Hello,

We make robot kits and motion parts and sell them from a catalogue to schools, university labs and small workshops. Customers who build arms, pan-tilt heads and valve drives keep asking for a worm-gear servo motor with an encoder. It should go to the angle it is told, know that angle at switch-on without homing, and stay there when the power is cut. We expect to sell 3,000 a year as a middle-priced product.

It must carry 7 kg on a 100 mm lever (6.9 N·m) continuously and 120 kg·cm (11.8 N·m) for two or three seconds. The lever then also pushes the shaft sideways with 118 N, 10 mm from its tip. We need 40° a second at the continuous load on 24 V, drawing about 20 W. It should also run from 8 V, more slowly. Travel is a full turn, with limits the user sets, read in steps of 0.1° or finer. Our controllers send radio-control pulses or 0 to 5 V. Students will stall it and reverse the supply leads; it must survive both.

Our brackets are flat plates with four M4 screws on 40 x 28 mm. The shaft lies on the pattern's long centre line, 11 mm inside one short side. Only the shaft may pass the plate's face, by 22 mm. Our hubs fit an 8 mm shaft, 7 mm over a flat that is 20 mm long. The whole servo may be 135 mm long, 45 mm wide and 85 mm measured along the shaft, and may weigh 500 g. It works indoors, on dry benches.

We cut small gears ourselves, but our gear cutter only feeds along the blank's axis. Assembly is by hand, with drivers and a bench press.

Regards,
Product manager

# The design

## What the lever asks of the motor

At 40°/s the continuous load takes 6.9 N·m × 0.70 rad/s = 4.8 W. I choose a bought 555-size brushed motor: 24 V, 6,000 rpm free, 24 mN·m rated, 0.039 N·m per ampere. Running in grease, I estimate that the worm passes 60% and the rest of the train 82%, together 49%; this needs a test.

- Torque needs a ratio of at least 6.9 / (0.024 × 0.49) = 587.
- Speed allows at most about 790, since the motor turns at 5,290 rpm at its rated torque.

I take 22 × 40/12 × 35/12 × 37/12 = 660. The motor then gives 6.9 / (660 × 0.49) = 21 mN·m.

## Fitting 660 : 1 beside the motor

| Choice | Taken | Alternative | Why it loses |
|---|---|---|---|
| Place of the worm | First, on the motor | Last, on the output | With the shaft on the centre line, a 45 mm case leaves a wheel radius of 13.4 mm: 11.8 / 0.0134 = 880 N on bronze, against about 77 N |
| Spur stages | Three | Two | With the largest output gear that fits (58 teeth), the other wheel needs 75 teeth of module 0.6: 45 mm across |
| Worm wheel | 22 teeth | 30 teeth | With the motor centred, it reaches 22.2 mm from the motor's axis; a 45 mm case has 21 mm inside |
| Worm starts | One | Two | The ratio halves to 330, and a 9.9° lead angle needs friction of 0.16 to hold |
| Motor height | Axis 8.5 mm from the case's back | Mid-depth, 12.5 mm | The tie around the motor would pass the bracket's face by 3.1 mm |
| Board | Behind the case | Beyond the free end | Lying flat, it adds at least its 40 mm width: 162 mm long |

The wheels lie in three layers. The output gear and worm wheel are next to the floor, the first spur wheel is above them and the second is under the cover. The layers are 0.55 mm apart, of which end play can use 0.3 mm. The modules grow with the torque: 0.4, 0.6 and 0.7.

At the peak the last mesh carries 11.8 / 0.01295 = 911 N. Over a 9 mm face that is 911 / (9 × 0.7) = 145 MPa, or about 350 MPa at the tooth root with a form factor of 2.4. Flank pressure is estimated at 1,770 MPa, of the 2,000 allowed over 0.9 million turns of the last pinion, so the spur gears are case-hardened.

## Holding with the power off

The worm's lead angle is 4.9°. It holds when friction exceeds tan 4.9° × cos 20° = 0.081, and greased steel on bronze at rest should give 0.1. The margin is thin, and vibration may let it creep. A 7 kg load could then sink on to a hand, so the motor's rear shaft end needs a spring-applied brake that grips when the power goes; 11.8 / 660 = 18 mN·m holds the peak even without the worm's friction. It has to fit the 13 mm and 53 g still free, clear of the motor's tags, and its coil has to release it on 8 V too, with no more than 3 W.

Peak thrust is 11.8 / 30 / 0.0066 = 60 N before losses, about 77 N with them. The motor is therefore bought with a front ball bearing held both ways, rated 230 N static. The worm is overhung, with its mesh 12.9 mm from the motor's face. The gear cutter cannot make a throated wheel, so the worm wheel has plain helical teeth and the polished worm is run in on it.

## The output shaft and its spindles

Two lined bushes, 24.6 mm apart between centres, carry the shaft. The gear and the side load together put about 750 N on the rear one, which the case backs over 3.7 mm: 750 / (8 × 3.7) = 25 MPa, of the 250 it allows. Taking the flat as a 7 mm round, the peak twists it to 11,800 / 67 = 175 MPa. A press fit and a 3 mm key hold the output gear: 0.025 mm of grip presses with about 215 MPa on 240 mm², so at a friction of 0.1 the fit alone passes 0.1 × 215 × 240 × 5 = 26,000 N·mm.

Two gear clusters turn on hardened 3 mm pins. The first pinion is too thin for a bore, so it has journals in small bushes. The last mesh pushes the third spindle with 970 N. If the case end took it all, a pin set straight in the aluminium would load it to 970 / (3 × 3.2) = 100 MPa on average, and a jam at twice the peak to 200 MPa, above the 160 or so at which A380 yields. This pin therefore stands in a 6 mm steel bush, pressed into a boss 9 mm across: 970 / (6 × 3.1) = 52 MPa on average, and more at the edge of the hole.

## A flat bracket against the cover

The mounting bosses stand 28.8 mm from the case's back. The motor's tie reaches 27.9 mm and the cover's hubs 28.6 mm, so only the shaft passes the plate. Two dowels 34.2 mm apart carry the torque from case to cover, at the peak load about 11.8 / 0.0342 = 345 N each, or 345 / (3 × 1.5) = 77 MPa on the cover's holes, of its 160.

The motor's M3 holes lie along the output axis. Placed across the case, the screw heads would reach 15.4 mm from the centre line, into corner posts that start at 14.4 mm. A window in the free end lets a driver reach the upper screw, and a tongue on the cover closes it. The lower screw sits in an ear behind the case.

## Reading the shaft and driving the motor

The encoder belongs on the output, since a motor encoder would not know the angle at switch-on. A 6 mm magnet on the shaft's rear end faces a 12-bit chip under the board across 1.05 mm. That gives 360 / 4096 = 0.088°.

The board is to have a controller, an H-bridge, a polarity switch, a 2 A fuse and a trip at 3 A; none of these is in the model yet. Trimmers set the travel limits. Two 0.75 mm² leads run from the terminal, behind the board and along the motor under two ties. The brake's coil needs a switch on the board and two thin leads of its own. No cable crosses the joint.

## Pieces and how they are made

| Piece | Material | Process | What it asks of the shape |
|---|---|---|---|
| Gearcase, cover | Aluminium A380 | Die casting, then machined seats | Draft; 0.3 mm stock on machined faces; one slide, for the motor opening |
| Worm | 16MnCr5 | Turned, case-hardened, polished | Ground bore for the press fit |
| Worm wheel | Phosphor bronze | Turned, hobbed | No throat |
| Pinions, spur wheels, output gear | 16MnCr5 | Turned, hobbed, case-hardened | Straight teeth; ground bores or journals |
| Output shaft | 42CrMo4 | Turned, milled, ground | Steps that fall from the collar to both ends |
| Spacer, magnet cup | Brass C360 | Turned | Plain round forms |
| Seat bush, under the third spindle's pin | 42CrMo4 | Turned | Plain ring, bored and turned in one chucking |
| Board | FR4 | Etched, soldered | Four 3.2 mm holes |

At 3,000 a year casting saves milling each pocket and its bosses from solid. Zinc would add about 80 g and use up the mass margin. Motor, brake (if one can be found), lined bushes, pins, dowels, shims, key, magnet, pillars, screws and electronic parts are bought.

## Assembly and service

1. Press the bushes and dowels into the case, and the worm on to the motor shaft. Fit the brake after that, as the shaft's rear end stands on the anvil.
2. Fit the motor and drive both screws while the case is empty.
3. Press in the gear pins, then load shim, spacer, output shaft and the three spindles, lowest layer first. Add shims and grease.
4. Fit the cover with its bushes.
5. Bond on the magnet cup and magnet, then fit pillars, board and leads.
6. Run the worm in under a rising load and set zero.

Changing the motor means opening the gearbox and lifting out the gears, since the output shaft blocks the driver's way.

## Check against the brief

| Target | Verdict |
|---|---|
| 6.9 N·m continuous | To be tested: 21 of the motor's 24 mN·m, on estimated losses |
| 11.8 N·m for 2 to 3 s | To be tested: about 1.5 A from rest; watch the third spindle's seat in the case |
| 118 N sideways | Met: at the flat, 35 MPa bending and the peak's 175 MPa twist make √(35² + 3 × 175²) = 305 MPa, or 610 with a notch factor of 2, of the 750 or so at which quenched and tempered 42CrMo4 yields |
| 40°/s at 24 V | To be tested: 48°/s calculated, which the controller holds to 40 |
| About 20 W | To be tested: at 48°/s the motor takes 0.79 A × 24 V = 19 W and the board about 1 W, so there is no margin for the brake's coil. The controller therefore holds the speed to 40°/s: 880 rpm less at the motor needs 24 - 880 × 24 / 6,000 = 20.5 V, and 0.79 × 20.5 = 16 W leaves the coil 3 W |
| Runs from 8 V | To be tested: about a quarter of the speed at the continuous load; stall current is only 1.8 A, so starting under the peak load is doubtful: it works up to a friction of about 0.14, and above that the ratio has to rise toward 790 |
| Full turn, user limits, both commands | Full turn not quite met: the limits stop short of it by a margin still to be set, and the buyer has to be asked whether that will do. The rest is to be tested with the controller's software; no mechanical stop |
| Steps of 0.1°, no homing | Met: 0.088°; the two ends of the full turn read alike, so the controller keeps the limits just short of them |
| Holds without power | Not met yet: the worm alone may creep, and a brake that suits the free length, mass and power has still to be found or designed. To be tested, with vibration, once it is in |
| Survives stall and reversed supply | Stall not met yet, reversed supply to be tested: no slip clutch; from rest, the trip should hold a jam to about 24 N·m, which doubles the peak load on the third spindle's seat to 2 × 52 = 104 MPa, of the 160 or so at which A380 yields. A jam met at speed loads it more, and its torque has still to be worked out: the seat reaches 160 MPa at 11.8 × 160 / 52 = 36 N·m, and above that the steel bush and its boss have to grow. That jam must also be checked on the teeth, the dowels' holes, the output shaft and the motor's ball bearing, which sees 2 × 77 = 154 N of its 230 N at twice the peak already |
| Bracket and hub fit | Met: M4 on 40 x 28 mm, with the shaft 11 mm inside a short side; 8 mm shaft, 7 mm over a flat 20 mm long, 22.2 mm past the plate |
| Only the shaft passes the plate | Met as drawn, by only 0.2 mm at the cover's hubs, which stay as cast; to be checked on the first castings, and the hubs made lower in the die if they reach the plate |
| 135 x 45 x 85 mm | To be checked once the brake is in: 122 x 40 x 75 mm without it |
| 500 g | To be weighed with the brake: 447 g specified without it, of which the motor is 231 g |
| Dry, indoors | Met: motor and board are open, with no seals |
| Middle price | Not costed: it takes quotes for dies, pieces and bought parts, and the buyer's target price |

Two more points stay open. Tooth backlash adds up to about 0.45° at the shaft (0.27 + 0.11 + 0.05 + 0.03), before the spindles' own play, so the encoder reads finer than the lever holds still; if the buyer needs less, the last mesh has to be cut closer. The worm mesh will wear first, and its life at the continuous load has to be worked out and tested before release.

I have yet to draw the brake, its coil's switch and leads, and the board's drive and control circuit, so the model that follows lacks them all. I won't release it for manufacture until they are in and the jam at full speed is worked out.

design.py (build123d, millimetres) builds the pieces and their assembly, and ends with product, the parts list, where each made piece names the folder of its shop programs. Its other words: bodies: what moves as one, the first standing still; joins: how the copies of a body hold; joints: a tree, each at 0 in the pose drawn; couples: gears, screws, belts and cables; cables: drawn only; order: each copy with the way it comes from, and how far; show: about six seconds of the product at work; stands: false if it is held, hung or bolted down; mounted: what a wall, door or bench holds; in_place: wound, tied or threaded where it sits; yearly: how many are made in a year; spec: the ratings, loads, sizes and flows of such a product; lead: screwed in along its way; drives: what moves each axis; tools: tool points with their payload. Part 1 of 2:

FILE: design.py
"""Worm-gear robot servo with magnetic encoder: 8 to 24 V, 120 kg cm, one axis of 360 degrees."""
from functools import cache
from math import acos, asin, atan, atan2, cos, degrees, pi, radians, sin, sqrt, tan

from build123d import *


# The gearbox is laid out about its output axis: X toward the motor, Z from the case's back toward the cover.

# Gearcase
CASE_L, CASE_W, CASE_H = 58, 40, 25
SHAFT_FROM_END = 20
CASE_X = CASE_L / 2 - SHAFT_FROM_END
CORNER_R, EDGE_R = 2.5, 0.8
DRAFT_OUT, DRAFT_IN, DRAFT_BOSS = 1, 2, 5
STOCK = 0.3  # cast on to the faces that are machined
WALL, MOTOR_WALL, FLOOR = 1.5, 2, 2.2  # walls at the rim
POST, POST_R, POCKET_R, FLOOR_R = 5.6, 2, 1.5, 0.6  # corner posts for the cover screws
SCREW_INSET = 3.1
WINDOW_W, WINDOW_Z = 27, 5.5  # a driver reaches the upper motor screw through this notch
PAD_W, PAD_H = 28, 0.5  # motor seat
MOTOR_X, MOTOR_Z = CASE_L - SHAFT_FROM_END + PAD_H, 8.5
HEAD_SEAT_X, HEAD_SEAT_W, RIB_W = MOTOR_X - 3, 6.4, 9  # milled seats for the motor screws' heads, the upper one on a rib
EAR_R, EAR_ROOT_W, EAR_DRAFT = 3.6, 18, 3  # carries the lower motor screw, behind the board
MOUNT_L, MOUNT_W = 40, 28  # pattern of the pillars and of the M4 mounting holes
BOSS_D, BOSS_H, INNER_BOSS_H = 7, 2, 2
HUB_D, HUB_H = 23, 1.6  # a straight driver, up to 4.5 across, passes the hub to the lower motor screw
BUSH_BOSS_D, BUSH_BOSS_Z = 8, 5
DOWELS_AT, DOWEL_RIB_D = [(-4.5, y) for y in (-17.1, 17.1)], 5.4  # in ribs of the long walls, to either side of the output shaft
M3, M3_CORE, M3_CLEAR, M4, M4_CORE = 3, 2.5, 3.4, 4, 3.3
POST_THREAD, POST_DRILL = 8, 10
LEAD_IN = 0.3

# Cover
COVER_T, COVER_EDGE_R = 2, 0.6
MOUNT_BOSS_H, CORNER_SINK, SINK_R = 1.8, 0.7, 2.95  # the screws' heads lie below the mounting face
COVER_HUB_D, COVER_HUB_H = 16, 1.6  # hub and spindle bosses lie below it too
TONGUE_T, TONGUE_R, TONGUE_PLAY = 2.3, 1, 0.3  # tongue and window stay as cast, so the tongue is free at its flanks and its tip
COVER_BOSS_H = 2  # inside, over the spindles

# Bearings and spindles
# The output shaft slides into two lined bushes, ISO 3547 8 x 10 x 5.5: 25 MPa at the peak torque and 50 in a jam, of their 250.
MAIN_BORE, MAIN_D, MAIN_L, MAIN_FLANGE_D, MAIN_FLANGE_T = 8, 10, 5.5, 15, 1
MAIN_SEAT_BORE, MAIN_SEAT_L = MAIN_D - 0.02, MAIN_L - MAIN_FLANGE_T  # the bush's oversize is taken off its seat
MAIN_BOSS_D, MAIN_LEAD_IN = 16.5, 0.8  # the lead-in clears the bend under the flange
REAR_BOSS_Z, FRONT_BOSS_Z = MAIN_SEAT_L - HUB_H, CASE_H - 1
DOWEL_L = 8  # ISO 2338, as thick as the gear pins: pressed into the case, a slip fit in the cover
DOWEL_DEPTH = DOWEL_L - COVER_T
PIN_D, PIN_L = 3, 26  # ISO 8734
PIN_PRESS_BORE, PIN_SLIP_BORE, PIN_DRILL, CLUSTER_BORE = 2.98, 3.03, 2.8, 3.05
# The third spindle's pin stands in a steel bush: 52 MPa on the aluminium at the peak torque and 104 in a jam from rest, of the 160 at which it yields.
SEAT_BUSH_D, SEAT_BUSH_BORE, SEAT_BUSH_HOLE, SEAT_BOSS_D = 6, 2.99, 5.98, 9
BUSH_BORE, BUSH_D, BUSH_L, BUSH_FLANGE_D, BUSH_FLANGE_T = 3, 4.5, 4, 7, 0.75  # ISO 3547
BUSH_SEAT_BORE, BUSH_SEAT_L, BUSH_DRILL = 4.48, 3.5, 4.3  # the bush's oversize is taken off its seat
REAM_ROOM, DRILL_POINT = 0.6, 140  # drilled this much deeper than reamed
SHIM_BORE, SHIM_D, SHIM_T = 3.05, 6, 0.5  # DIN 988
END_PLAY = 0.15  # at each end of a spindle and of the output shaft
SPACER_D, SPACER_BORE = 4.5, 3.1

# Gear train, 22 x 40/12 x 35/12 x 37/12 = 660 : 1
# The spur flanks bear 1230 to 1350 MPa at the rated torque and 1770 at the peak; the output pinion's 0.9 million turns allow 2000.
PRESSURE_ANGLE, BACKLASH, WORM_BACKLASH = 20, 0.03, 0.06
WORM_MODULE, WORM_PITCH_D, WORM_L, WORM_WHEEL_TEETH = 0.6, 7, 12, 22
WORM_ANGLE = degrees(asin(WORM_MODULE / WORM_PITCH_D))  # 4.9 degrees: at rest, with a friction of 0.1 or more, it locks itself
WORM_LEAD = round(pi * WORM_MODULE / cos(radians(WORM_ANGLE)), 3)
WORM_D, WORM_ROOT_D = WORM_PITCH_D + 2 * WORM_MODULE, WORM_PITCH_D - 2.5 * WORM_MODULE
WORM_ROOT_W = WORM_LEAD / 2 - 2.5 * WORM_MODULE * tan(radians(PRESSURE_ANGLE)) + WORM_BACKLASH
WORM_CHAMFER = 0.5
WORM_WHEEL = dict(module=WORM_MODULE, teeth=WORM_WHEEL_TEETH, shift=0, helix=WORM_ANGLE)
PINION_TEETH, SHIFT, TIP_CUT = 12, 0.4, 0.1  # in modules; the pinions' tips are turned down, for a land of 0.4 modules or more
FIRST_PINION, FIRST_WHEEL = dict(module=0.4, teeth=PINION_TEETH, shift=SHIFT), dict(module=0.4, teeth=40, shift=-SHIFT)
SECOND_PINION, SECOND_WHEEL = dict(module=0.6, teeth=PINION_TEETH, shift=SHIFT), dict(module=0.6, teeth=35, shift=-SHIFT)
THIRD_PINION, OUTPUT_GEAR = dict(module=0.7, teeth=PINION_TEETH, shift=SHIFT), dict(module=0.7, teeth=37, shift=-SHIFT)
WORM_WHEEL_W, FIRST_WHEEL_W, SECOND_WHEEL_W, OUTPUT_GEAR_W = 5, 3.6, 4.6, 9
WORM_WHEEL_BORE, FIRST_WHEEL_BORE, SECOND_WHEEL_BORE, OUTPUT_GEAR_BORE = 4, 6, 7, 10
KNURL_GRIP = 0.08  # over the crests of a hard, straight knurl, which cuts into a softer bore; drawn round
LAND_L, LAND_PLAY = 1.5, 0.01  # a plain, ground land leads each knurl into its wheel, and centres it
PRESS_GRIP, GLUE_PLAY = 0.025, 0.03
WORM_GRIP = 0.02  # bore H6 on the motor's h6 shaft; pressed on oiled, with the shaft's tail on the anvil
JOURNAL_D, JOURNAL_L, NECK_D = 2.96, 3.7, 4
EDGE_BREAK = 0.2


def pitch_r(module, teeth, shift, helix=0):
    return module * teeth / 2 / cos(radians(helix))


def tip_d(gear):
    cut = TIP_CUT if gear["teeth"] == PINION_TEETH else 0
    return 2 * (pitch_r(**gear) + gear["module"] * (1 + gear["shift"] - cut))


def centres(pinion, wheel):
    return pitch_r(**pinion) + pitch_r(**wheel)


# Spindles: the two clusters stand to either side of the centre line, the worm wheel beside the worm.
SPINDLE_Y = centres(SECOND_PINION, SECOND_WHEEL) / 2
SPINDLE_X = sqrt(centres(THIRD_PINION, OUTPUT_GEAR) ** 2 - SPINDLE_Y ** 2)
WORM_CENTRES = WORM_PITCH_D / 2 + pitch_r(**WORM_WHEEL)
FIRST_AT = (SPINDLE_X + sqrt(centres(FIRST_PINION, FIRST_WHEEL) ** 2 - (WORM_CENTRES - SPINDLE_Y) ** 2), WORM_CENTRES)
SECOND_AT, THIRD_AT = (SPINDLE_X, SPINDLE_Y), (SPINDLE_X, -SPINDLE_Y)
PINS_AT = [SECOND_AT, THIRD_AT]
MOUNTS_AT = [(CASE_X + i * MOUNT_L / 2, j * MOUNT_W / 2) for i in (-1, 1) for j in (-1, 1)]
SCREWS_AT = [(CASE_X + i * (CASE_L / 2 - SCREW_INSET), j * (CASE_W / 2 - SCREW_INSET)) for i in (-1, 1) for j in (-1, 1)]

# Layers above the case's back
PIN_BOSS_Z = 3.5
COVER_BOSS_Z = CASE_H - COVER_BOSS_H
COVER_PIN_DEPTH = PIN_L - COVER_BOSS_Z + 0.3
OUTPUT_GEAR_Z, FIRST_WHEEL_Z = REAR_BOSS_Z + MAIN_FLANGE_T + END_PLAY, 13.6
WORM_WHEEL_Z = MOTOR_Z - WORM_WHEEL_W / 2
CLUSTER_TOP_Z = COVER_BOSS_Z - SHIM_T - END_PLAY
SECOND_WHEEL_Z = CLUSTER_TOP_Z - SECOND_WHEEL_W
THIRD_PINION_Z = PIN_BOSS_Z + SHIM_T + END_PLAY
FIRST_PINION_Z = BUSH_BOSS_Z + BUSH_FLANGE_T + END_PLAY
FIRST_PINION_L = COVER_BOSS_Z - BUSH_FLANGE_T - END_PLAY - FIRST_PINION_Z  # between its shoulders
FIRST_TEETH = (WORM_WHEEL_Z + WORM_WHEEL_W - FIRST_PINION_Z, SECOND_WHEEL_Z - FIRST_PINION_Z)
SECOND_PINION_L, THIRD_PINION_L = CLUSTER_TOP_Z - FIRST_WHEEL_Z, CLUSTER_TOP_Z - THIRD_PINION_Z
SPACER_L = FIRST_WHEEL_Z - END_PLAY - PIN_BOSS_Z

SHAFT_D, SHAFT_TIP_Z, FLAT_L, OVER_FLAT, SHAFT_CHAMFER = 8, 51, 20, 7, 0.5
SHAFT_GROUND_D = SHAFT_D - 0.03  # f7: it runs in the bushes, and the user's hub slides over it
SHAFT_ANGLE = 152
COLLAR_D, STUB_D, STUB_Z, JOURNAL_Z = 11.4, 5, -5.5, -2
KEY_W, KEY_L, KEYSEAT_DEPTH, KEYWAY_DEPTH = 3, 8, 1.8, 1.4  # DIN 6885 A 3 x 3 x 8
KEY_Z = OUTPUT_GEAR_Z + 0.8

# Encoder
CUP_D, CUP_L, MAGNET_D, MAGNET_T, MAGNET_POCKET = 7.5, 7.2, 6, 2.5, 6.1  # the cup passes through the rear bush
SENSOR_L, SENSOR_W, SENSOR_H, SENSOR_SPAN, SENSOR_PITCH = 4.9, 3.9, 1.75, 6, 1.27  # SOIC-8

# Motor, size 555: Z runs from its face to its rear, and -Y points toward the board.
CAN_D, CAN_L, CAN_T = 35.8, 57, 1
PILOT_D, PILOT_L = 13, 3.5
MOTOR_SCREW_PITCH, MOTOR_THREAD_L = 25, 4  # the 555's two M3 holes
MOTOR_SHAFT_D, MOTOR_SHAFT_L, MOTOR_TAIL_L = 3.17, 18, 5
WORM_BORE, PILOT_DEPTH = MOTOR_SHAFT_D - WORM_GRIP, PILOT_L + 1
RING_D, RING_Z, RING_L = 36.8, 1, 37
VENT_Z, VENT_L, VENT_W = 44, 15, 5
RIM_NOTCHES, RIM_NOTCH_W, RIM_NOTCH_H = (-45, -17, 0, 17, 45, 135, 225), 2.4, 1.2
END_CAP_Z, END_CAP_T, DISH_D, DISH_H, REAR_BOSS_D, REAR_BOSS_H = 55, 1, 24, 0.8, 10, 4
CAP_VENT_R, CAP_HOLE_R, CAP_HOLE_D = 9, 10, 2.5
MOTOR_BUSH_D, MOTOR_BUSH_L, ROTOR_FLOAT = 7, 4, 0.5
# The front ball bearing, size R2, is held both ways and takes the worm's thrust: 45 N rated, 77 N peak, of its static 230
BALL_RING_D, BALL_INNER_D, BALL_RING_W, NOSE_LIP, NOSE_LIP_D, ROTOR_COLLAR_D = 9.53, 5.2, 4, 0.5, 8, 5
BALL_RING_Z = NOSE_LIP - PILOT_L
CUT_OUT = (6, 3, 8)  # bimetal switch in series with one brush
ARMATURE_D, ARMATURE_Z, ARMATURE_L, ARMATURE_SLOTS = 22.6, 11, 26, 5
FIELD_BORE, FIELD_Z, FIELD_L, FIELD_ARC = 23.4, 7, 33, 130
WINDING_D, WINDING_END = 20, 5.5
COMMUTATOR_D, COMMUTATOR_Z, COMMUTATOR_L = 8, 43, 10
BRUSH_W, BRUSH_L, BRUSH_Z = 3, 6, 49
TAG_R, TAG_RISE, TAG_BEND_R, TAG_W, TAG_T = 14, 2.5, 3, 2.2, 0.5

# Leads and ties
LEAD_D, SLEEVE_D, SLEEVE_RUN, LEAD_SLANT = 2.2, 3.4, 9, 48
LEAD_R, LEAD_GAP = RING_D / 2 + LEAD_D / 2 + 0.2, 0.1
LEAD_DIP = 0.4  # past the flux ring the leads draw in, to pass behind the board's edge
TIE_W, TIE_T, TIE_HEAD = 3.2, 1, (5, 5.5, 5.8)
FRONT_TIE_Z, FRONT_TIE_ANGLE, REAR_TIE_Z, REAR_TIE_ANGLE = 3, 311, 43, 298

LABEL_T = 0.1
WARNING_Z, WARNING_L, WARNING_FROM, WARNING_ARC = 4.7, 27, 125, 138
VERSION_D, VERSION_Z, VERSION_ANGLE = 15, 20, 8
RATING_L, RATING_W, RATING_AT = 36, 15, (6, 15)

# Board: X as in the gearbox, Y up, Z from its underside toward the parts.
PILLAR_AF, PILLAR_L, PILLAR_STUD, PILLAR_THREAD = 4.7, 10, 4, 6
BOARD_L, BOARD_W, BOARD_T, BOARD_R, BOARD_HOLE = 58, 40, 1.6, 1.5, 3.2
TERMINAL_AT, TERMINAL_PITCH, TERMINAL_WAYS = (33, 0), 5.08, 4
TERMINAL_W, TERMINAL_H, TERMINAL_TOP_W, TERMINAL_SHOULDER, TERMINAL_ENTRY_Z = 7.6, 10.5, 4.6, 7, 3.8
TERMINAL_PIN, TERMINAL_HOLE = 1, 1.3
TERMINAL_Y = [(TERMINAL_WAYS / 2 - 0.5 - k) * TERMINAL_PITCH for k in range(TERMINAL_WAYS)]  # supply +, supply -, red lead, black lead
CAPACITOR_AT, CAPACITOR_D, CAPACITOR_H, CAPACITOR_BASE, CAPACITOR_BASE_H = (24.4, 5.2), 8, 10.5, 8.3, 2
TRIMMERS_AT, TRIMMER_L, TRIMMER_W, TRIMMER_H = [(5, 13.4), (-2.6, 13.4)], 7, 6.8, 4.9
TRIMMER_PINS, TRIMMER_PIN, TRIMMER_HOLE, ROTOR_D = [(-2.54, -1.27), (0, 1.27), (2.54, -1.27)], 0.5, 0.8, 3
SWITCH_AT, SWITCH_L, SWITCH_W, SWITCH_H, SWITCH_SPAN = (-12.3, 5.4), 8.6, 6.2, 3.2, 10
PITCH = 2.54
SWITCH_Y = [PITCH, 0, -PITCH]
HEADER_AT, HEADER_H, HEADER_PIN, HEADER_PIN_L, HEADER_HOLE = (-15.4, -5), 2.5, 0.64, 8.5, 1
HEADER_Y = [(1.5 - k) * PITCH for k in range(4)]  # analogue in, ground, 5 V, pulse in
BUTTON_AT = (-17.2, -14.4)
DEBUG_AT, DEBUG_HOLE = [(-6 + 2.1 * k, -18.2) for k in range(4)], 0.5
TAIL_L = 3.2  # of the soldered pins

UP = (Align.CENTER, Align.CENTER, Align.MIN)
DOWN = (Align.CENTER, Align.CENTER, Align.MAX)


def revolved(points):
    """A round solid about Z from its (radius, z) outline."""
    with BuildPart() as body:
        with BuildSketch(Plane.XZ):
            Polygon(*points, align=None)
        revolve(axis=Axis.Z)
    return body.part


def boss(d, foot, top, root=0.5, crown=0.4):
    """A drafted boss that rises from a wall at z = foot to z = top, up or down, with a root fillet."""
    way, r = (1 if top > foot else -1), d / 2
    r_top, skirt = r - abs(top - foot) * tan(radians(DRAFT_BOSS)), r + root
    with BuildPart() as body:
        with BuildSketch(Plane.XZ) as half:
            toe = [(skirt, foot)] if root else []
            Polygon((0, foot - way / 2), (skirt, foot - way / 2), *toe, (r, foot), (r_top, top), (0, top), align=None)
            for corner, radius in (((r, foot), root), ((r_top, top), crown)):
                if radius:
                    fillet(half.vertices().sort_by_distance((*corner, 0))[0], radius)
        revolve(axis=Axis.Z)
    return body.part


def blind_hole(d, mouth, depth, way, drill=None, drill_depth=None, point=DRILL_POINT, lead_in=LEAD_IN):
    """A reamed, bored or tapped hole with its lead-in, and what its drill leaves below it."""
    points = [(0, -1), (d / 2 + lead_in, -1), (d / 2 + lead_in, 0), (d / 2, lead_in), (d / 2, depth)]
    if drill:
        points += [(drill / 2, depth), (drill / 2, drill_depth), (0, drill_depth + drill / 2 / tan(radians(point / 2)))]
    else:
        points += [(0, depth)]
    return revolved([(r, mouth + way * z) for r, z in points])


def cored_seat(mouth, length, way):
    """The tapered core pin that leaves stock in the seat of an output bush."""
    r, slope = MAIN_D / 2 - STOCK, tan(radians(DRAFT_IN))
    return revolved([(x, mouth + way * z) for x, z in ((0, -1), (r + slope, -1), (r - length * slope, length), (0, length))])


def core_pin(d, mouth, depth, way):
    """A tapered pin that cores a hole for the drill."""
    r, slope = d / 2 - STOCK / 2, tan(radians(DRAFT_IN * 1.5))
    with BuildPart() as pin:
        add(revolved([(x, mouth + way * z) for x, z in ((0, -1), (r + slope, -1), (r - depth * slope, depth), (0, depth))]))
        fillet(pin.edges().filter_by(GeomType.CIRCLE).sort_by(SortBy.RADIUS)[0], FLOOR_R)
    return pin.part


PARTING_Z = CASE_H + STOCK
PARTING = Plane((0, 0, PARTING_Z), x_dir=(1, 0, 0), z_dir=(0, 0, -1))  # looks down into the case


@cache
def case_outside():
    """The outside of the gearcase, up to the parting at its rim."""
    with BuildPart() as skin:
        with BuildSketch(PARTING):
            with Locations((CASE_X, 0)):
                RectangleRounded(CASE_L, CASE_W, CORNER_R)
        extrude(amount=PARTING_Z, taper=DRAFT_OUT)
        fillet(skin.edges().group_by(Axis.Z)[0], EDGE_R)
        add([motor_pad(MOTOR_X + STOCK, -MOTOR_WALL), motor_ear()])
        add(boss(HUB_D, 0, -HUB_H, root=0.8, crown=0.6))
        with Locations(*MOUNTS_AT):
            add(boss(BOSS_D, 0, -BOSS_H, root=1))
        with Locations(*PINS_AT):
            add(boss(BOSS_D, 0, -BOSS_H, root=0.8, crown=0.8))
    return skin.part


UPPER_SCREW_Z, LOWER_SCREW_Z = MOTOR_Z + MOTOR_SCREW_PITCH / 2, MOTOR_Z - MOTOR_SCREW_PITCH / 2


def ear_outline():
    """Across the motor axis: two flanks that run into a round about the lower screw."""
    drop = EDGE_R - LOWER_SCREW_Z
    lean = atan2(drop, EAR_ROOT_W / 2) - acos(EAR_R / sqrt(drop ** 2 + EAR_ROOT_W ** 2 / 4))
    y, z = EAR_R * cos(lean), LOWER_SCREW_Z + EAR_R * sin(lean)
    with BuildSketch() as outline:
        with BuildLine():
            Polyline((-y, z), (-EAR_ROOT_W / 2, EDGE_R), (EAR_ROOT_W / 2, EDGE_R), (y, z))
            ThreePointArc((y, z), (0, LOWER_SCREW_Z - EAR_R), (-y, z))
        make_face()
    return outline.sketch


def motor_ear():
    """Stands on the case's back, flush with the motor seat"""
    tip = LOWER_SCREW_Z - EAR_R
    with BuildPart() as ear:
        with BuildSketch(Plane.YZ.offset(MOTOR_X + STOCK)):
            add(ear_outline())
        extrude(amount=-3 * MOTOR_WALL)
        with BuildSketch(Plane.XZ) as relief:
            root, far = (HEAD_SEAT_X + tip * tan(radians(EAR_DRAFT)), 0), HEAD_SEAT_X - 3 * MOTOR_WALL
            Polygon(root, (far, 0), (far, tip), (HEAD_SEAT_X, tip), align=None)
            fillet(relief.vertices().sort_by_distance((*root, 0))[0], FLOOR_R)
        extrude(amount=EAR_ROOT_W, both=True, mode=Mode.SUBTRACT)
    return ear.part


def motor_pad(x, length):
    """The drafted outline of the motor seat, drawn out along X."""
    foot = PAD_W / 2 - (PARTING_Z - EDGE_R) * tan(radians(DRAFT_OUT))
    with BuildPart() as pad:
        with BuildSketch(Plane.YZ.offset(x)):
            Polygon((-foot, EDGE_R), (foot, EDGE_R), (PAD_W / 2, PARTING_Z), (-PAD_W / 2, PARTING_Z), align=None)
            add(ear_outline())
        extrude(amount=length)
    return pad.part


@cache
def case_room():
    """The room inside the gearcase, with its posts, bosses and window. Its inside is"""
    with BuildPart() as room:
        with BuildSketch(PARTING) as plan:
            with Locations((CASE_X - (MOTOR_WALL - WALL) / 2, 0)):
                Rectangle(CASE_L - WALL - MOTOR_WALL, CASE_W - 2 * WALL)
            with Locations((CASE_X, 0)):
                with GridLocations(CASE_L, CASE_W, 2, 2):
                    RectangleRounded(2 * POST, 2 * POST, POST_R, mode=Mode.SUBTRACT)
            with Locations(*DOWELS_AT):
                Circle(DOWEL_RIB_D / 2, mode=Mode.SUBTRACT)
            ends, sides = plan.vertices().group_by(Axis.X), plan.vertices().group_by(Axis.Y)
            fillet([*ends[0], *ends[-1], *sides[0], *sides[-1]], POCKET_R)
        extrude(amount=PARTING_Z - FLOOR, taper=DRAFT_IN)
        fillet(room.edges().group_by(Axis.Z)[0], FLOOR_R)
        with BuildSketch(PARTING):
            with Locations((-SHAFT_FROM_END, 0)):
                Rectangle(2 * POST, WINDOW_W)
        extrude(amount=PARTING_Z - WINDOW_Z, taper=DRAFT_OUT * 1.5)
        add(boss(MAIN_BOSS_D, FLOOR, REAR_BOSS_Z + STOCK), mode=Mode.SUBTRACT)
        with Locations(SECOND_AT):
            add(boss(BOSS_D, FLOOR, PIN_BOSS_Z + STOCK), mode=Mode.SUBTRACT)
        with Locations(THIRD_AT):
            add(boss(SEAT_BOSS_D, FLOOR, PIN_BOSS_Z + STOCK), mode=Mode.SUBTRACT)
        with Locations(FIRST_AT):
            add(boss(BUSH_BOSS_D, FLOOR, BUSH_BOSS_Z + STOCK), mode=Mode.SUBTRACT)
        with BuildSketch(PARTING):
            with Locations((HEAD_SEAT_X - EDGE_BREAK / 2, 0)):
                RectangleRounded(3 * MOTOR_WALL, RIB_W, POST_R, align=(Align.MIN, Align.CENTER))
        extrude(amount=PARTING_Z, taper=-DRAFT_IN, mode=Mode.SUBTRACT)
        with Locations(FIRST_AT):
            add(core_pin(BUSH_DRILL, BUSH_BOSS_Z, BUSH_SEAT_L, -1))
        with Locations(*MOUNTS_AT):
            add(core_pin(M3_CORE, FLOOR, FLOOR + BOSS_H - 1, -1))
        add(cored_seat(REAR_BOSS_Z, MAIN_SEAT_L, -1))
    return room.part


def pilot_core():
    """The slide's pin, which cores the motor opening."""
    with BuildPart() as pin:
        with Locations(Plane.YZ.offset(MOTOR_X + STOCK)):
            with Locations((0, MOTOR_Z)):
                Cone(PILOT_D / 2 - 2 * STOCK, PILOT_D / 2 - STOCK, PILOT_DEPTH + STOCK, align=DOWN)
    return pin.part


@cache
def case_casting():
    with BuildPart() as casting:
        add(case_outside())
        add([case_room(), pilot_core()], mode=Mode.SUBTRACT)
    return casting.part


@cache
def make_gearcase():
    with BuildPart() as case:
        add(case_casting())
        split(bisect_by=Plane.XY.offset(CASE_H), keep=Keep.BOTTOM)
        split(bisect_by=Plane.YZ.offset(MOTOR_X), keep=Keep.BOTTOM)
        # Spindle seats
        for places, z, d in ((PINS_AT, PIN_BOSS_Z, SEAT_BOSS_D), ([FIRST_AT], BUSH_BOSS_Z, BUSH_BOSS_D), ([(0, 0)], REAR_BOSS_Z, MAIN_BOSS_D)):
            with Locations(*[(x, y, z) for x, y in places]):
                Cylinder(d / 2, 2 * STOCK, align=UP, mode=Mode.SUBTRACT)
        add(blind_hole(MAIN_SEAT_BORE, REAR_BOSS_Z, MAIN_L, -1, lead_in=MAIN_LEAD_IN), mode=Mode.SUBTRACT)
        with Locations(SECOND_AT):
            add(blind_hole(PIN_PRESS_BORE, PIN_BOSS_Z, PIN_BOSS_Z, -1, PIN_DRILL, PIN_BOSS_Z + REAM_ROOM), mode=Mode.SUBTRACT)
        with Locations(THIRD_AT):
            add(blind_hole(SEAT_BUSH_HOLE, PIN_BOSS_Z, PIN_BOSS_Z, -1, lead_in=EDGE_BREAK), mode=Mode.SUBTRACT)
        with Locations(FIRST_AT):
            add(blind_hole(BUSH_SEAT_BORE, BUSH_BOSS_Z, BUSH_SEAT_L, -1, BUSH_DRILL, BUSH_SEAT_L + REAM_ROOM, 180), mode=Mode.SUBTRACT)
        # Dowels for the cover
        with Locations(*DOWELS_AT):
            add(blind_hole(PIN_PRESS_BORE, CASE_H, DOWEL_DEPTH, -1, PIN_DRILL, DOWEL_DEPTH + REAM_ROOM, lead_in=EDGE_BREAK), mode=Mode.SUBTRACT)
        # Threads for the cover screws and the pillars
        with Locations(*SCREWS_AT):
            add(blind_hole(M3, CASE_H, POST_THREAD, -1, M3_CORE, POST_DRILL, lead_in=0.1), mode=Mode.SUBTRACT)
        with Locations(*MOUNTS_AT):
            add(blind_hole(M3, -BOSS_H, BOSS_H + FLOOR, 1, lead_in=0.1), mode=Mode.SUBTRACT)
        # Motor pilot and screw holes
        with Locations(Plane.YZ.offset(MOTOR_X)):
            with Locations((0, MOTOR_Z)):
                add(blind_hole(PILOT_D, 0, PILOT_DEPTH, -1), mode=Mode.SUBTRACT)
                with GridLocations(0, MOTOR_SCREW_PITCH, 1, 2):
                    Hole(M3_CLEAR / 2, PILOT_DEPTH)
        for z, way in ((UPPER_SCREW_Z - HEAD_SEAT_W / 2, Align.MIN), (LOWER_SCREW_Z + HEAD_SEAT_W / 2, Align.MAX)):
            with Locations((HEAD_SEAT_X, 0, z)):
                Box(MOTOR_WALL, EAR_ROOT_W, 2 * HEAD_SEAT_W, align=(Align.MAX, Align.CENTER, way), mode=Mode.SUBTRACT)
    return case.part


@cache
def cover_outer():
    """The cover's plate and outer bosses. It is parted at its inner face, z = 0."""
    with BuildPart() as plate:
        with BuildSketch():
            with Locations((CASE_X, 0)):
                RectangleRounded(CASE_L, CASE_W, CORNER_R)
        extrude(amount=COVER_T, taper=DRAFT_IN * 1.5)
        fillet(plate.edges().group_by(Axis.Z)[-1], COVER_EDGE_R)
        with Locations(*MOUNTS_AT):
            add(boss(BOSS_D, COVER_T, COVER_T + MOUNT_BOSS_H + STOCK, root=0.6, crown=0))
        with BuildSketch(Plane.XY.offset(COVER_T - CORNER_SINK)):
            with Locations((CASE_X, 0)):
                with GridLocations(CASE_L, CASE_W, 2, 2):
                    RectangleRounded(2 * (SCREW_INSET + SINK_R), 2 * (SCREW_INSET + SINK_R), SINK_R)
        extrude(amount=COVER_T, taper=-DRAFT_BOSS, mode=Mode.SUBTRACT)
        add(boss(COVER_HUB_D, COVER_T, COVER_T + COVER_HUB_H, root=0.6, crown=0.6))
        with Locations(*PINS_AT, FIRST_AT):
            add(boss(BOSS_D + 0.6, COVER_T, COVER_T + COVER_HUB_H, crown=0.8))
    return plate.part


@cache
def cover_inner():
    """What hangs under the cover: the tongue that closes the window, and the bosses."""
    length = CASE_H - WINDOW_Z - TONGUE_PLAY
    half, end = WINDOW_W / 2 - TONGUE_PLAY, -SHAFT_FROM_END
    lean_out, lean_in = (length * tan(radians(a)) for a in (DRAFT_OUT, DRAFT_OUT * 1.5))
    with BuildPart() as under:
        with BuildSketch():
            with Locations((end + TONGUE_T / 2, 0)):
                Rectangle(TONGUE_T, 2 * half)
        with BuildSketch(Plane.XY.offset(-length)):
            with Locations((end + (TONGUE_T + lean_out - lean_in) / 2, 0)):
                Rectangle(TONGUE_T - lean_out - lean_in, 2 * (half - lean_in))
        loft()
        with BuildSketch(Plane.XZ) as root:
            toe = (end + TONGUE_T, 0)
            Polygon((end + 1, -2), (toe[0] - 2 * lean_in / length, -2), toe, (toe[0] + 2, 0), (toe[0] + 2, 0.5), (end + 1, 0.5), align=None)
            fillet(root.vertices().sort_by_distance((*toe, 0))[0], TONGUE_R)
        extrude(amount=half - TONGUE_R / 2, both=True)
        add(boss(MAIN_BOSS_D, 0, FRONT_BOSS_Z - CASE_H - STOCK))
        with Locations(*MOUNTS_AT):
            add(boss(BOSS_D - 0.6, 0, -INNER_BOSS_H, root=0.2))
        with Locations(*PINS_AT):
            add(boss(BOSS_D, 0, -COVER_BOSS_H - STOCK))
        with Locations(FIRST_AT):
            add(boss(BUSH_BOSS_D, 0, -COVER_BOSS_H - STOCK))
    return under.part


@cache
def cover_cores():
    """What the core's pins keep open: the output bush's seat, the spindle seats and the mounting holes"""
    with BuildPart() as cores:
        add(cored_seat(FRONT_BOSS_Z - CASE_H, CASE_H + COVER_T + COVER_HUB_H - FRONT_BOSS_Z, 1))
        with Locations(FIRST_AT):
            add(core_pin(BUSH_DRILL, -COVER_BOSS_H, BUSH_SEAT_L, 1))
        with Locations(*PINS_AT):
            add(core_pin(PIN_DRILL, -COVER_BOSS_H, COVER_PIN_DEPTH + REAM_ROOM, 1))
        with Locations(*MOUNTS_AT):
            add(core_pin(M4_CORE, -INNER_BOSS_H, INNER_BOSS_H + COVER_T + MOUNT_BOSS_H - 1, 1))
    return cores.part


@cache
def cover_casting():
    with BuildPart() as casting:
        add([cover_outer(), cover_inner()])
        add(cover_cores(), mode=Mode.SUBTRACT)
    return casting.part


@cache
def make_cover():
    with BuildPart() as cover:
        add(cover_casting())
        # Mounting face: four M4 on 40 x 28
        with Locations(*[(x, y, COVER_T + MOUNT_BOSS_H) for x, y in MOUNTS_AT]):
            Cylinder(BOSS_D / 2, 2 * STOCK, align=UP, mode=Mode.SUBTRACT)
            add(blind_hole(M4, 0, MOUNT_BOSS_H + COVER_T + COVER_BOSS_H + STOCK, -1, lead_in=0.1), mode=Mode.SUBTRACT)
        with Locations(*SCREWS_AT):
            Hole(M3_CLEAR / 2)
        # Spindle seats
        with Locations(*[(x, y, -COVER_BOSS_H) for x, y in (*PINS_AT, FIRST_AT)]):
            Cylinder(BUSH_BOSS_D / 2, 2 * STOCK, align=DOWN, mode=Mode.SUBTRACT)
        with Locations((0, 0, FRONT_BOSS_Z - CASE_H)):
            Cylinder(MAIN_BOSS_D / 2, 2 * STOCK, align=DOWN, mode=Mode.SUBTRACT)
            add(blind_hole(MAIN_SEAT_BORE, 0, MAIN_L, 1, lead_in=MAIN_LEAD_IN), mode=Mode.SUBTRACT)
        with Locations(*PINS_AT):
            add(blind_hole(PIN_SLIP_BORE, -COVER_BOSS_H, COVER_PIN_DEPTH, 1, PIN_DRILL, COVER_PIN_DEPTH + REAM_ROOM), mode=Mode.SUBTRACT)
        with Locations(FIRST_AT):
            add(blind_hole(BUSH_SEAT_BORE, -COVER_BOSS_H, BUSH_SEAT_L, 1, BUSH_DRILL, BUSH_SEAT_L + REAM_ROOM, 180), mode=Mode.SUBTRACT)
        # Two dowels locate it on the case, and carry the torque across the rim
        with Locations(*DOWELS_AT):
            add(blind_hole(PIN_SLIP_BORE, 0, COVER_T + STOCK, 1, lead_in=EDGE_BREAK), mode=Mode.SUBTRACT)
    return cover.part


def gear_outline(module, teeth, shift, helix=0):
    """Involute teeth with round roots; the first tooth points along X."""
    r, alpha = pitch_r(module, teeth, shift, helix), radians(PRESSURE_ANGLE)
    base, tip, root = r * cos(alpha), tip_d(dict(module=module, teeth=teeth, shift=shift, helix=helix)) / 2, r - module * (1.25 - shift)
    half = (pi / 2 + 2 * shift * tan(alpha) - BACKLASH / module) / teeth + tan(alpha) - alpha
    rolls = [tan(acos(base / tip)) * k / 5 for k in (0, 2, 3, 4, 5)]
    flank = [(base * sqrt(1 + t * t), half - t + atan(t)) for t in rolls]

    def at(radius, angle):
        return radius * cos(angle), radius * sin(angle)

    with BuildSketch() as outline:
        with BuildLine():
            for k in range(teeth):
                a, step = 2 * pi * k / teeth, 2 * pi / teeth
                rising, falling = [at(p, a - b) for p, b in flank], [at(p, a + b) for p, b in reversed(flank)]
                Spline(*rising)
                ThreePointArc(rising[-1], at(tip, a), falling[0])
                Spline(*falling)
                ThreePointArc(falling[-1], at(root, a + step / 2), at(base, a + step - half))
        make_face()
    return outline.sketch


def bore(d, length, lead_in=EDGE_BREAK):
    """A through bore, chamfered at both mouths."""
    r = d / 2
    return revolved([(0, 0), (r + lead_in, 0), (r, lead_in), (r, length - lead_in), (r + lead_in, length), (0, length)])


def spur_wheel(gear, width, hole):
    with BuildPart() as wheel:
        extrude(gear_outline(**gear), amount=width)
        add(bore(hole, width), mode=Mode.SUBTRACT)
    return wheel.part


def make_first_wheel():
    return spur_wheel(FIRST_WHEEL, FIRST_WHEEL_W, FIRST_WHEEL_BORE)


def make_second_wheel():
    return spur_wheel(SECOND_WHEEL, SECOND_WHEEL_W, SECOND_WHEEL_BORE)


def make_output_gear():
    with BuildPart() as gear:
        add(spur_wheel(OUTPUT_GEAR, OUTPUT_GEAR_W, OUTPUT_GEAR_BORE))
        Box(OUTPUT_GEAR_BORE / 2 + KEYWAY_DEPTH, KEY_W, OUTPUT_GEAR_W, align=(Align.MIN, Align.CENTER, Align.MIN), mode=Mode.SUBTRACT)
    return gear.part


WORM_WHEEL_TWIST = degrees(WORM_WHEEL_W * tan(radians(WORM_ANGLE)) / pitch_r(**WORM_WHEEL))


def make_worm_wheel():
    # The hob cuts no throat. The polished worm is run in on the bronze: 0.05 deep, its track on a flank is 2 long,
    # and the 48 N of the rated torque then press with 390 MPa
    with BuildPart() as wheel:
        add(Solid.extrude_linear_with_rotation(gear_outline(**WORM_WHEEL).face(), (0, 0, 0), (0, 0, WORM_WHEEL_W), WORM_WHEEL_TWIST))
        add(bore(WORM_WHEEL_BORE, WORM_WHEEL_W), mode=Mode.SUBTRACT)
    return wheel.part


def make_worm():
    """One start, right-hand; the groove crosses +X at z = 0."""
    r, root, c = WORM_D / 2, WORM_ROOT_D / 2, WORM_CHAMFER
    mouth = WORM_ROOT_W / 2 + (r + 0.1 - root) * tan(radians(PRESSURE_ANGLE))
    with BuildPart() as turn:
        with BuildLine() as helix:
            Helix(WORM_LEAD, WORM_LEAD, root)
        with BuildSketch(Plane.XZ):
            Polygon((root, -WORM_ROOT_W / 2), (r + 0.1, -mouth), (r + 0.1, mouth), (root, WORM_ROOT_W / 2), align=None)
        sweep(path=helix.line, is_frenet=True)
    with BuildPart() as worm:
        add(revolved([(0, 0), (r - c, 0), (r, c), (r, WORM_L - c), (r - c, WORM_L), (0, WORM_L)]))
        add(bore(WORM_BORE, WORM_L), mode=Mode.SUBTRACT)
        for k in range(-1, int(WORM_L / WORM_LEAD) + 1):
            with Locations((0, 0, k * WORM_LEAD)):
                add(turn.part, mode=Mode.SUBTRACT)
    return worm.part


def shank(d, start, end, lead_in=EDGE_BREAK):
    """A round shank from z = start, chamfered at z = end."""
    back = end - lead_in * (1 if end > start else -1)
    return revolved([(0, start), (d / 2, start), (d / 2, back), (d / 2 - lead_in, end), (0, end)])


def wheel_seat(hole, shoulder, end):
    """The seat for a wheel with that bore: the knurl from the shoulder on, then the land at the end that goes in first."""
    crest, land, way = (hole + KNURL_GRIP) / 2, (hole - LAND_PLAY) / 2, (1 if end > shoulder else -1)
    step, c = end - way * LAND_L, EDGE_BREAK / 2
    return revolved([(0, shoulder), (crest, shoulder), (crest, step), (land, step), (land, end - way * c), (land - c, end), (0, end)])


def make_first_pinion():
    """Cut on its own spindle: journal, seat for the worm wheel, teeth, neck, journal."""
    low, high = FIRST_TEETH
    with BuildPart() as pinion:
        with BuildSketch(Plane.XY.offset(low)):
            add(gear_outline(**FIRST_PINION))
        extrude(amount=high - low)
        add(wheel_seat(WORM_WHEEL_BORE, low, 0))
        add(shank(NECK_D, high, FIRST_PINION_L, EDGE_BREAK / 2))
        add(shank(JOURNAL_D, 0, -JOURNAL_L))
        add(shank(JOURNAL_D, FIRST_PINION_L, FIRST_PINION_L + JOURNAL_L))
    return pinion.part


def make_second_pinion():
    """The seat for the first wheel lies below the teeth."""
    with BuildPart() as pinion:
        with BuildSketch(Plane.XY.offset(FIRST_WHEEL_W)):
            add(gear_outline(**SECOND_PINION))
        extrude(amount=SECOND_PINION_L - FIRST_WHEEL_W)
        add(wheel_seat(FIRST_WHEEL_BORE, FIRST_WHEEL_W, 0))
        add(bore(CLUSTER_BORE, SECOND_PINION_L), mode=Mode.SUBTRACT)
    return pinion.part


def make_third_pinion():
    """The seat for the second wheel lies above the teeth."""
    with BuildPart() as pinion:
        extrude(gear_outline(**THIRD_PINION), amount=THIRD_PINION_L - SECOND_WHEEL_W)
        add(wheel_seat(SECOND_WHEEL_BORE, THIRD_PINION_L - SECOND_WHEEL_W, THIRD_PINION_L))
        add(bore(CLUSTER_BORE, THIRD_PINION_L), mode=Mode.SUBTRACT)
    return pinion.part


COLLAR_Z, SHOULDER_Z = OUTPUT_GEAR_Z + OUTPUT_GEAR_W, FRONT_BOSS_Z - MAIN_FLANGE_T - END_PLAY
KEYSEAT_X, KEYSEAT_W = OUTPUT_GEAR_BORE / 2 - KEYSEAT_DEPTH, KEY_W - 0.02  # P9


def make_output_shaft():
    """The collar's shoulder and the gear's face hold it between the bushes' flanges."""
    with BuildPart() as shaft:
        add(shank(SHAFT_GROUND_D, SHOULDER_Z, SHAFT_TIP_Z, SHAFT_CHAMFER))
        with Locations((0, 0, COLLAR_Z)):
            Cylinder(COLLAR_D / 2, SHOULDER_Z - COLLAR_Z, align=UP)
        add(shank(OUTPUT_GEAR_BORE + PRESS_GRIP, COLLAR_Z, OUTPUT_GEAR_Z, LEAD_IN))
        add(shank(SHAFT_GROUND_D, OUTPUT_GEAR_Z, JOURNAL_Z, LEAD_IN))
        add(shank(STUB_D - GLUE_PLAY, JOURNAL_Z, STUB_Z, LEAD_IN))
        with Locations((OVER_FLAT - SHAFT_D / 2, 0, SHAFT_TIP_Z)):
            Box(SHAFT_D, SHAFT_D, FLAT_L, align=(Align.MIN, Align.CENTER, Align.MAX), mode=Mode.SUBTRACT)
        with BuildSketch(Plane.YZ.offset(KEYSEAT_X)):
            with Locations((0, KEY_Z + KEY_L / 2)):
                SlotOverall(KEY_L, KEYSEAT_W, rotation=90)
        extrude(amount=COLLAR_D, mode=Mode.SUBTRACT)
    return shaft.part


def make_key():
    with BuildPart() as key:
        with BuildSketch(Plane.YZ):
            SlotOverall(KEY_L, KEY_W, rotation=90)
        extrude(amount=KEY_W)
    return key.part


def make_magnet_cup():
    """Brass, so that the steel shaft doesn't short the magnet's field. The magnet lies at z = 0."""
    r, c = CUP_D / 2, EDGE_BREAK
    return revolved([(MAGNET_POCKET / 2 + c, 0), (r - c, 0), (r, c), (r, CUP_L - c), (r - c, CUP_L), (STUB_D / 2 + c, CUP_L), (STUB_D / 2, CUP_L - c),
                     (STUB_D / 2, MAGNET_T), (MAGNET_POCKET / 2, MAGNET_T), (MAGNET_POCKET / 2, c)])


def ring(d, hole, length, z=0):
    with BuildPart() as tube:
        with BuildSketch(Plane.XY.offset(z)):
            Circle(d / 2)
            Circle(hole / 2, mode=Mode.SUBTRACT)
        extrude(amount=length)
    return tube.part


def make_spacer():
    return ring(SPACER_D, SPACER_BORE, SPACER_L)


def make_shim():
    return ring(SHIM_D, SHIM_BORE, SHIM_T)


def flanged_bush(hole, d, length, flange_d, flange_t):
    """The flange stands on z = 0."""
    with BuildPart() as bush:
        Cylinder(flange_d / 2, flange_t, align=UP)
        add(shank(d, 0, flange_t - length))
        Hole(hole / 2)
    return bush.part


def make_output_bush():
    return flanged_bush(MAIN_BORE, MAIN_D, MAIN_L, MAIN_FLANGE_D, MAIN_FLANGE_T)


def make_bush():
    return flanged_bush(BUSH_BORE, BUSH_D, BUSH_L, BUSH_FLANGE_D, BUSH_FLANGE_T)


def rod(d, length, edge):
    with BuildPart() as body:
        Cylinder(d / 2, length, align=UP)
        chamfer(body.edges().filter_by(GeomType.CIRCLE), edge)
    return body.part


def make_pin():
    return rod(PIN_D, PIN_L, LEAD_IN)


def make_dowel():
    return rod(PIN_D, DOWEL_L, LEAD_IN)


def make_seat_bush():
    """Spreads the load of the third spindle's pin on the gearcase."""
    with BuildPart() as bush:
        add(rod(SEAT_BUSH_D, PIN_BOSS_Z, EDGE_BREAK))
        add(bore(SEAT_BUSH_BORE, PIN_BOSS_Z), mode=Mode.SUBTRACT)
    return bush.part


def make_magnet():
    return rod(MAGNET_D, MAGNET_T, EDGE_BREAK)


def cross(length, width, z, depth):
    """A cross recess, sunk from z."""
    with BuildPart() as recess:
        with BuildSketch(Plane.XY.offset(z)):
            Rectangle(length, width)
            Rectangle(width, length)
        extrude(amount=-depth)
    return recess.part


def make_pan_screw():
    """ISO 7045 M3 x 6."""
    head_d, head_h = 5.6, 2.4
    with BuildPart() as screw:
        Cylinder(head_d / 2, head_h, align=UP)
        fillet(screw.edges().group_by(Axis.Z)[-1], 1.3)
        add(shank(M3, 0, -6, 0.35))
        add(cross(3, 0.8, head_h, 1.4), mode=Mode.SUBTRACT)
    return screw.part


def make_button_screw():
    """ISO 7380 M3 x 6."""
    head_d, head_h, rim = 5.7, 1.65, 0.25
    with BuildPart() as screw:
        with BuildSketch(Plane.XZ):
            with BuildLine():
                Polyline((1.3, head_h), (0, head_h), (0, 0), (head_d / 2, 0), (head_d / 2, rim))
                RadiusArc((1.3, head_h), (head_d / 2, rim), 3.2)
            make_face()
        revolve(axis=Axis.Z)
        add(shank(M3, 0, -6, 0.35))
        with BuildSketch(Plane.XY.offset(head_h)):
            RegularPolygon(1, 6, major_radius=False)
        extrude(amount=-1.1, mode=Mode.SUBTRACT)
    return screw.part


def make_pillar():
    with BuildPart() as pillar:
        with BuildSketch():
            RegularPolygon(PILLAR_AF / 2, 6, major_radius=False)
        extrude(amount=PILLAR_L)
        add(shank(M3, 0, -PILLAR_STUD, LEAD_IN))
        with Locations((0, 0, PILLAR_L)):
            Hole(M3 / 2, PILLAR_THREAD)
    return pillar.part


MOTOR_HOLES_AT = [(0, s * MOTOR_SCREW_PITCH / 2) for s in (-1, 1)]


def make_motor_can():
    with BuildPart() as can:
        Cylinder(CAN_D / 2, CAN_L, align=UP)
        fillet(can.edges().group_by(Axis.Z)[0], CAN_T)
        with Locations((0, 0, CAN_T)):
            Cylinder(CAN_D / 2 - CAN_T, CAN_L, align=UP, mode=Mode.SUBTRACT)
        add(shank(PILOT_D - 0.04, 0, -PILOT_L, 0.5))
        with Locations(*MOTOR_HOLES_AT):
            Cylinder(M3 / 2 + CAN_T, MOTOR_THREAD_L, align=UP)
            Cylinder(M3 / 2, MOTOR_THREAD_L, align=UP, mode=Mode.SUBTRACT)
        # The ball bearing's seat, between a lip in the nose and a rim that is rolled over behind it
        Cylinder(PILOT_D / 2 - CAN_T, BALL_RING_Z + BALL_RING_W + NOSE_LIP, align=UP)
        Hole(NOSE_LIP_D / 2)
        with Locations((0, 0, BALL_RING_Z)):
            Cylinder(BALL_RING_D / 2, BALL_RING_W, align=UP, mode=Mode.SUBTRACT)
        # Cooling slots on both sides, and the notches where the end cap is staked
        with BuildSketch(Plane.YZ):
            with Locations((0, VENT_Z)):
                RectangleRounded(VENT_L, VENT_W, VENT_W * 0.4)
        extrude(amount=CAN_D, both=True, mode=Mode.SUBTRACT)
        for angle in RIM_NOTCHES:
            with Locations(Location((0, 0, CAN_L), (0, 0, angle))):
                Box(CAN_D, RIM_NOTCH_W, RIM_NOTCH_H, align=(Align.MIN, Align.CENTER, Align.MAX), mode=Mode.SUBTRACT)
    return can.part


def make_flux_ring():
    return ring(RING_D, CAN_D, RING_L)


def make_end_cap():
    r, t = CAN_D / 2 - CAN_T, END_CAP_T
    with BuildPart() as cap:
        add(revolved([(MOTOR_BUSH_D / 2, 0), (r, 0), (r, t), (DISH_D / 2 + DISH_H, t), (DISH_D / 2, t + DISH_H), (REAR_BOSS_D / 2, t + DISH_H),
                      (REAR_BOSS_D / 2, t + REAR_BOSS_H - 1), (REAR_BOSS_D / 2 - 1, t + REAR_BOSS_H), (MOTOR_BUSH_D / 2, t + REAR_BOSS_H)]))
        with BuildSketch():
            for angle in (52, 128, 232, 308):
                SlotArc(Edge.make_circle(CAP_VENT_R, start_angle=angle - 13, end_angle=angle + 13), 2.2)
            with GridLocations(0, 2 * CAP_HOLE_R, 1, 2):
                Circle(CAP_HOLE_D / 2)
        extrude(amount=REAR_BOSS_H, mode=Mode.SUBTRACT)
    return cap.part


def make_motor_bush():
    return ring(MOTOR_BUSH_D, MOTOR_SHAFT_D + 0.05, MOTOR_BUSH_L)


def make_motor_outer_ring():
    """With its balls and shields"""
    return ring(BALL_RING_D, BALL_INNER_D + 0.5, BALL_RING_W)


def make_motor_inner_ring():
    return ring(BALL_INNER_D, MOTOR_SHAFT_D, BALL_RING_W)


def make_cut_out():
    """Hangs from the end cap"""
    with BuildPart() as switch:
        Box(*CUT_OUT, align=DOWN)
        fillet(switch.edges().filter_by(Axis.Z), 1)
    return switch.part


def sector(inner, outer, length, arc):
    """A part of a tube, from +X round toward +Y."""
    with BuildPart() as shell:
        with BuildSketch(Plane.XZ):
            with Locations((inner, 0)):
                Rectangle(outer - inner, length, align=Align.MIN)
        revolve(axis=Axis.Z, revolution_arc=arc)
    return shell.part


def make_field_magnet():
    return sector(FIELD_BORE / 2, CAN_D / 2 - CAN_T, FIELD_L, FIELD_ARC)


def make_brush():
    """A carbon brush on the arm that hangs from the end cap"""
    with BuildPart() as brush:
        with Locations((COMMUTATOR_D / 2 + 0.05, 0, BRUSH_Z)):
            Box(BRUSH_L, BRUSH_W, BRUSH_W, align=(Align.MIN, Align.CENTER, Align.CENTER))
        with BuildSketch(Plane.XZ):
            x = COMMUTATOR_D / 2 + BRUSH_L
            Polygon((x, BRUSH_Z - 1), (TAG_R + TAG_T, BRUSH_Z - 1), (TAG_R + TAG_T, END_CAP_Z), (TAG_R - TAG_T, END_CAP_Z), (TAG_R - TAG_T, BRUSH_Z), (x, BRUSH_Z), align=None)
        extrude(amount=BRUSH_W / 2, both=True)
    return brush.part


@cache
def make_rotor():
    """Shaft, five-slot stack, commutator, and the collars on both sides of the ball bearing. It floats in the rear bush"""
    front, rear = BALL_RING_Z + BALL_RING_W, END_CAP_Z + END_CAP_T + REAR_BOSS_H - MOTOR_BUSH_L - ROTOR_FLOAT
    with BuildPart() as rotor:
        with BuildSketch(Plane.XY.offset(ARMATURE_Z)):
            Circle(ARMATURE_D / 2)
            with PolarLocations(ARMATURE_D * 0.31, ARMATURE_SLOTS):
                Circle(ARMATURE_D * 0.12, mode=Mode.SUBTRACT)
            with PolarLocations(ARMATURE_D * 0.45, ARMATURE_SLOTS):
                Rectangle(4, 1.6, mode=Mode.SUBTRACT)
        extrude(amount=ARMATURE_L)
        add(shank(MOTOR_SHAFT_D, ARMATURE_Z, -MOTOR_SHAFT_L))
        add(shank(MOTOR_SHAFT_D, ARMATURE_Z, CAN_L + MOTOR_TAIL_L))
        for z, length in ((-PILOT_L, NOSE_LIP), (front, rear - front)):
            with Locations((0, 0, z)):
                Cylinder(ROTOR_COLLAR_D / 2, length, align=UP)
        with Locations((0, 0, COMMUTATOR_Z)):
            Cylinder(COMMUTATOR_D / 2, COMMUTATOR_L, align=UP)
    return rotor.part


def make_winding():
    """The copper in the slots, with its end turns."""
    with BuildPart() as winding:
        for z in (ARMATURE_Z - WINDING_END, ARMATURE_Z + ARMATURE_L):
            add(ring(WINDING_D, COMMUTATOR_D, WINDING_END, z))
        fillet(winding.edges().group_by(Axis.Z)[0] + winding.edges().group_by(Axis.Z)[-1], 2.5)
        with BuildSketch(Plane.XY.offset(ARMATURE_Z)):
            with PolarLocations(ARMATURE_D * 0.31, ARMATURE_SLOTS):
                Circle(ARMATURE_D * 0.11)
        extrude(amount=ARMATURE_L)
    return winding.part

def tag_path(start, run):
    """Up from the end cap, then bent over toward X."""
    r, h = TAG_BEND_R, TAG_RISE
    with BuildLine(Plane.XZ) as path:
        Line((0, start), (0, h))
        RadiusArc((0, h), (r, h + r), r)
        Line((r, h + r), (r + run, h + r))
    return path.line


def make_tag():
    with BuildPart() as tag:
        with BuildSketch():
            Rectangle(TAG_T, TAG_W)
        sweep(path=tag_path(0, 0.5))
    return tag.part


def make_sleeve():
    """Shrunk over the tag and the lead's soldered end."""
    with BuildPart() as sleeve:
        with BuildSketch(Plane.XY.offset(1)):
            Circle(SLEEVE_D / 2)
            Circle(LEAD_D / 2 + 0.02, mode=Mode.SUBTRACT)
        sweep(path=tag_path(1, SLEEVE_RUN))
    return sleeve.part


LEAD_X = (LEAD_D + LEAD_GAP) / 2


def make_tie(d, head_angle):
    """Drawn tight round the motor and both leads."""
    reach = LEAD_R + LEAD_D / 2 + LEAD_GAP
    wrap = acos((d / 2 - LEAD_D / 2) / LEAD_R) + atan(LEAD_X / LEAD_R)

    def loop(grow):
        r, s = d / 2 + grow, LEAD_D / 2 + LEAD_GAP + grow
        with BuildSketch() as area:
            with BuildLine():
                on_motor = [(k * r * sin(wrap), -r * cos(wrap)) for k in (-1, 1)]
                on_leads = [(k * (LEAD_X + s * sin(wrap)), -LEAD_R - s * cos(wrap)) for k in (-1, 1)]
                ThreePointArc(on_motor[0], (0, r), on_motor[1])
                Line(on_motor[1], on_leads[1])
                ThreePointArc(on_leads[1], (0, -reach - grow - LEAD_GAP), on_leads[0])
                Line(on_leads[0], on_motor[0])
            make_face()
        return area.sketch

    with BuildPart() as head:
        Box(*TIE_HEAD, align=(Align.MIN, Align.CENTER, Align.CENTER))
        fillet(head.edges().filter_by(Axis.X), 1)
        with Locations((TIE_HEAD[0], 0, 0)):
            Box(TIE_HEAD[0], 2.2, TIE_W + 0.2, mode=Mode.SUBTRACT)
            Box(TIE_HEAD[0] / 2, TIE_T, TIE_W, align=(Align.MAX, Align.CENTER, Align.CENTER))
    with BuildPart() as tie:
        with BuildSketch():
            add(loop(TIE_T))
            add(loop(0), mode=Mode.SUBTRACT)
        extrude(amount=TIE_W / 2, both=True)
        with PolarLocations(d / 2 + TIE_T / 2, 1, head_angle):
            add(head.part)
    return tie.part


def make_warning_label():
    return sector(RING_D / 2, RING_D / 2 + LABEL_T, WARNING_L, WARNING_ARC)


def make_version_label():
    with BuildPart() as label:
        with BuildSketch(Plane.YZ):
            Circle(VERSION_D / 2)
        extrude(amount=RING_D)
        add(ring(RING_D + 2 * LABEL_T, RING_D, 2 * VERSION_D, -VERSION_D), mode=Mode.INTERSECT)
    return label.part


def make_rating_label():
    with BuildPart() as label:
        with BuildSketch():
            RectangleRounded(RATING_L, RATING_W, 1.5)
        extrude(amount=LABEL_T)
    return label.part


def make_board():
    with BuildPart() as board:
        with BuildSketch():
            with Locations((CASE_X, 0)):
                RectangleRounded(BOARD_L, BOARD_W, BOARD_R)
            for d, places in ((BOARD_HOLE, MOUNTS_AT), (DEBUG_HOLE, DEBUG_AT),
                              (TERMINAL_HOLE, [(TERMINAL_AT[0], TERMINAL_AT[1] + y) for y in TERMINAL_Y]),
                              (HEADER_HOLE, [(HEADER_AT[0], HEADER_AT[1] + y) for y in HEADER_Y]),
                              (TRIMMER_HOLE, [(x + u, y + v) for x, y in TRIMMERS_AT for u, v in TRIMMER_PINS])):
                with Locations(*places):
                    Circle(d / 2, mode=Mode.SUBTRACT)
        extrude(amount=BOARD_T)
    return board.part


CAGE, CLAMP_SCREW_D, CLAMP_SCREW_H = (3.6, 3.6, 4.4), 3.4, 2.2
MOUTH_W, MOUTH_H, MOUTH_DEPTH, MOUTH_TAPER = 4.4, 5.6, 1.5, 14
DOVETAIL_X, DOVETAIL_W, DOVETAIL_H, DOVETAIL_L, SEAM = -2.9, 0.9, 0.6, 5.7, 0.15
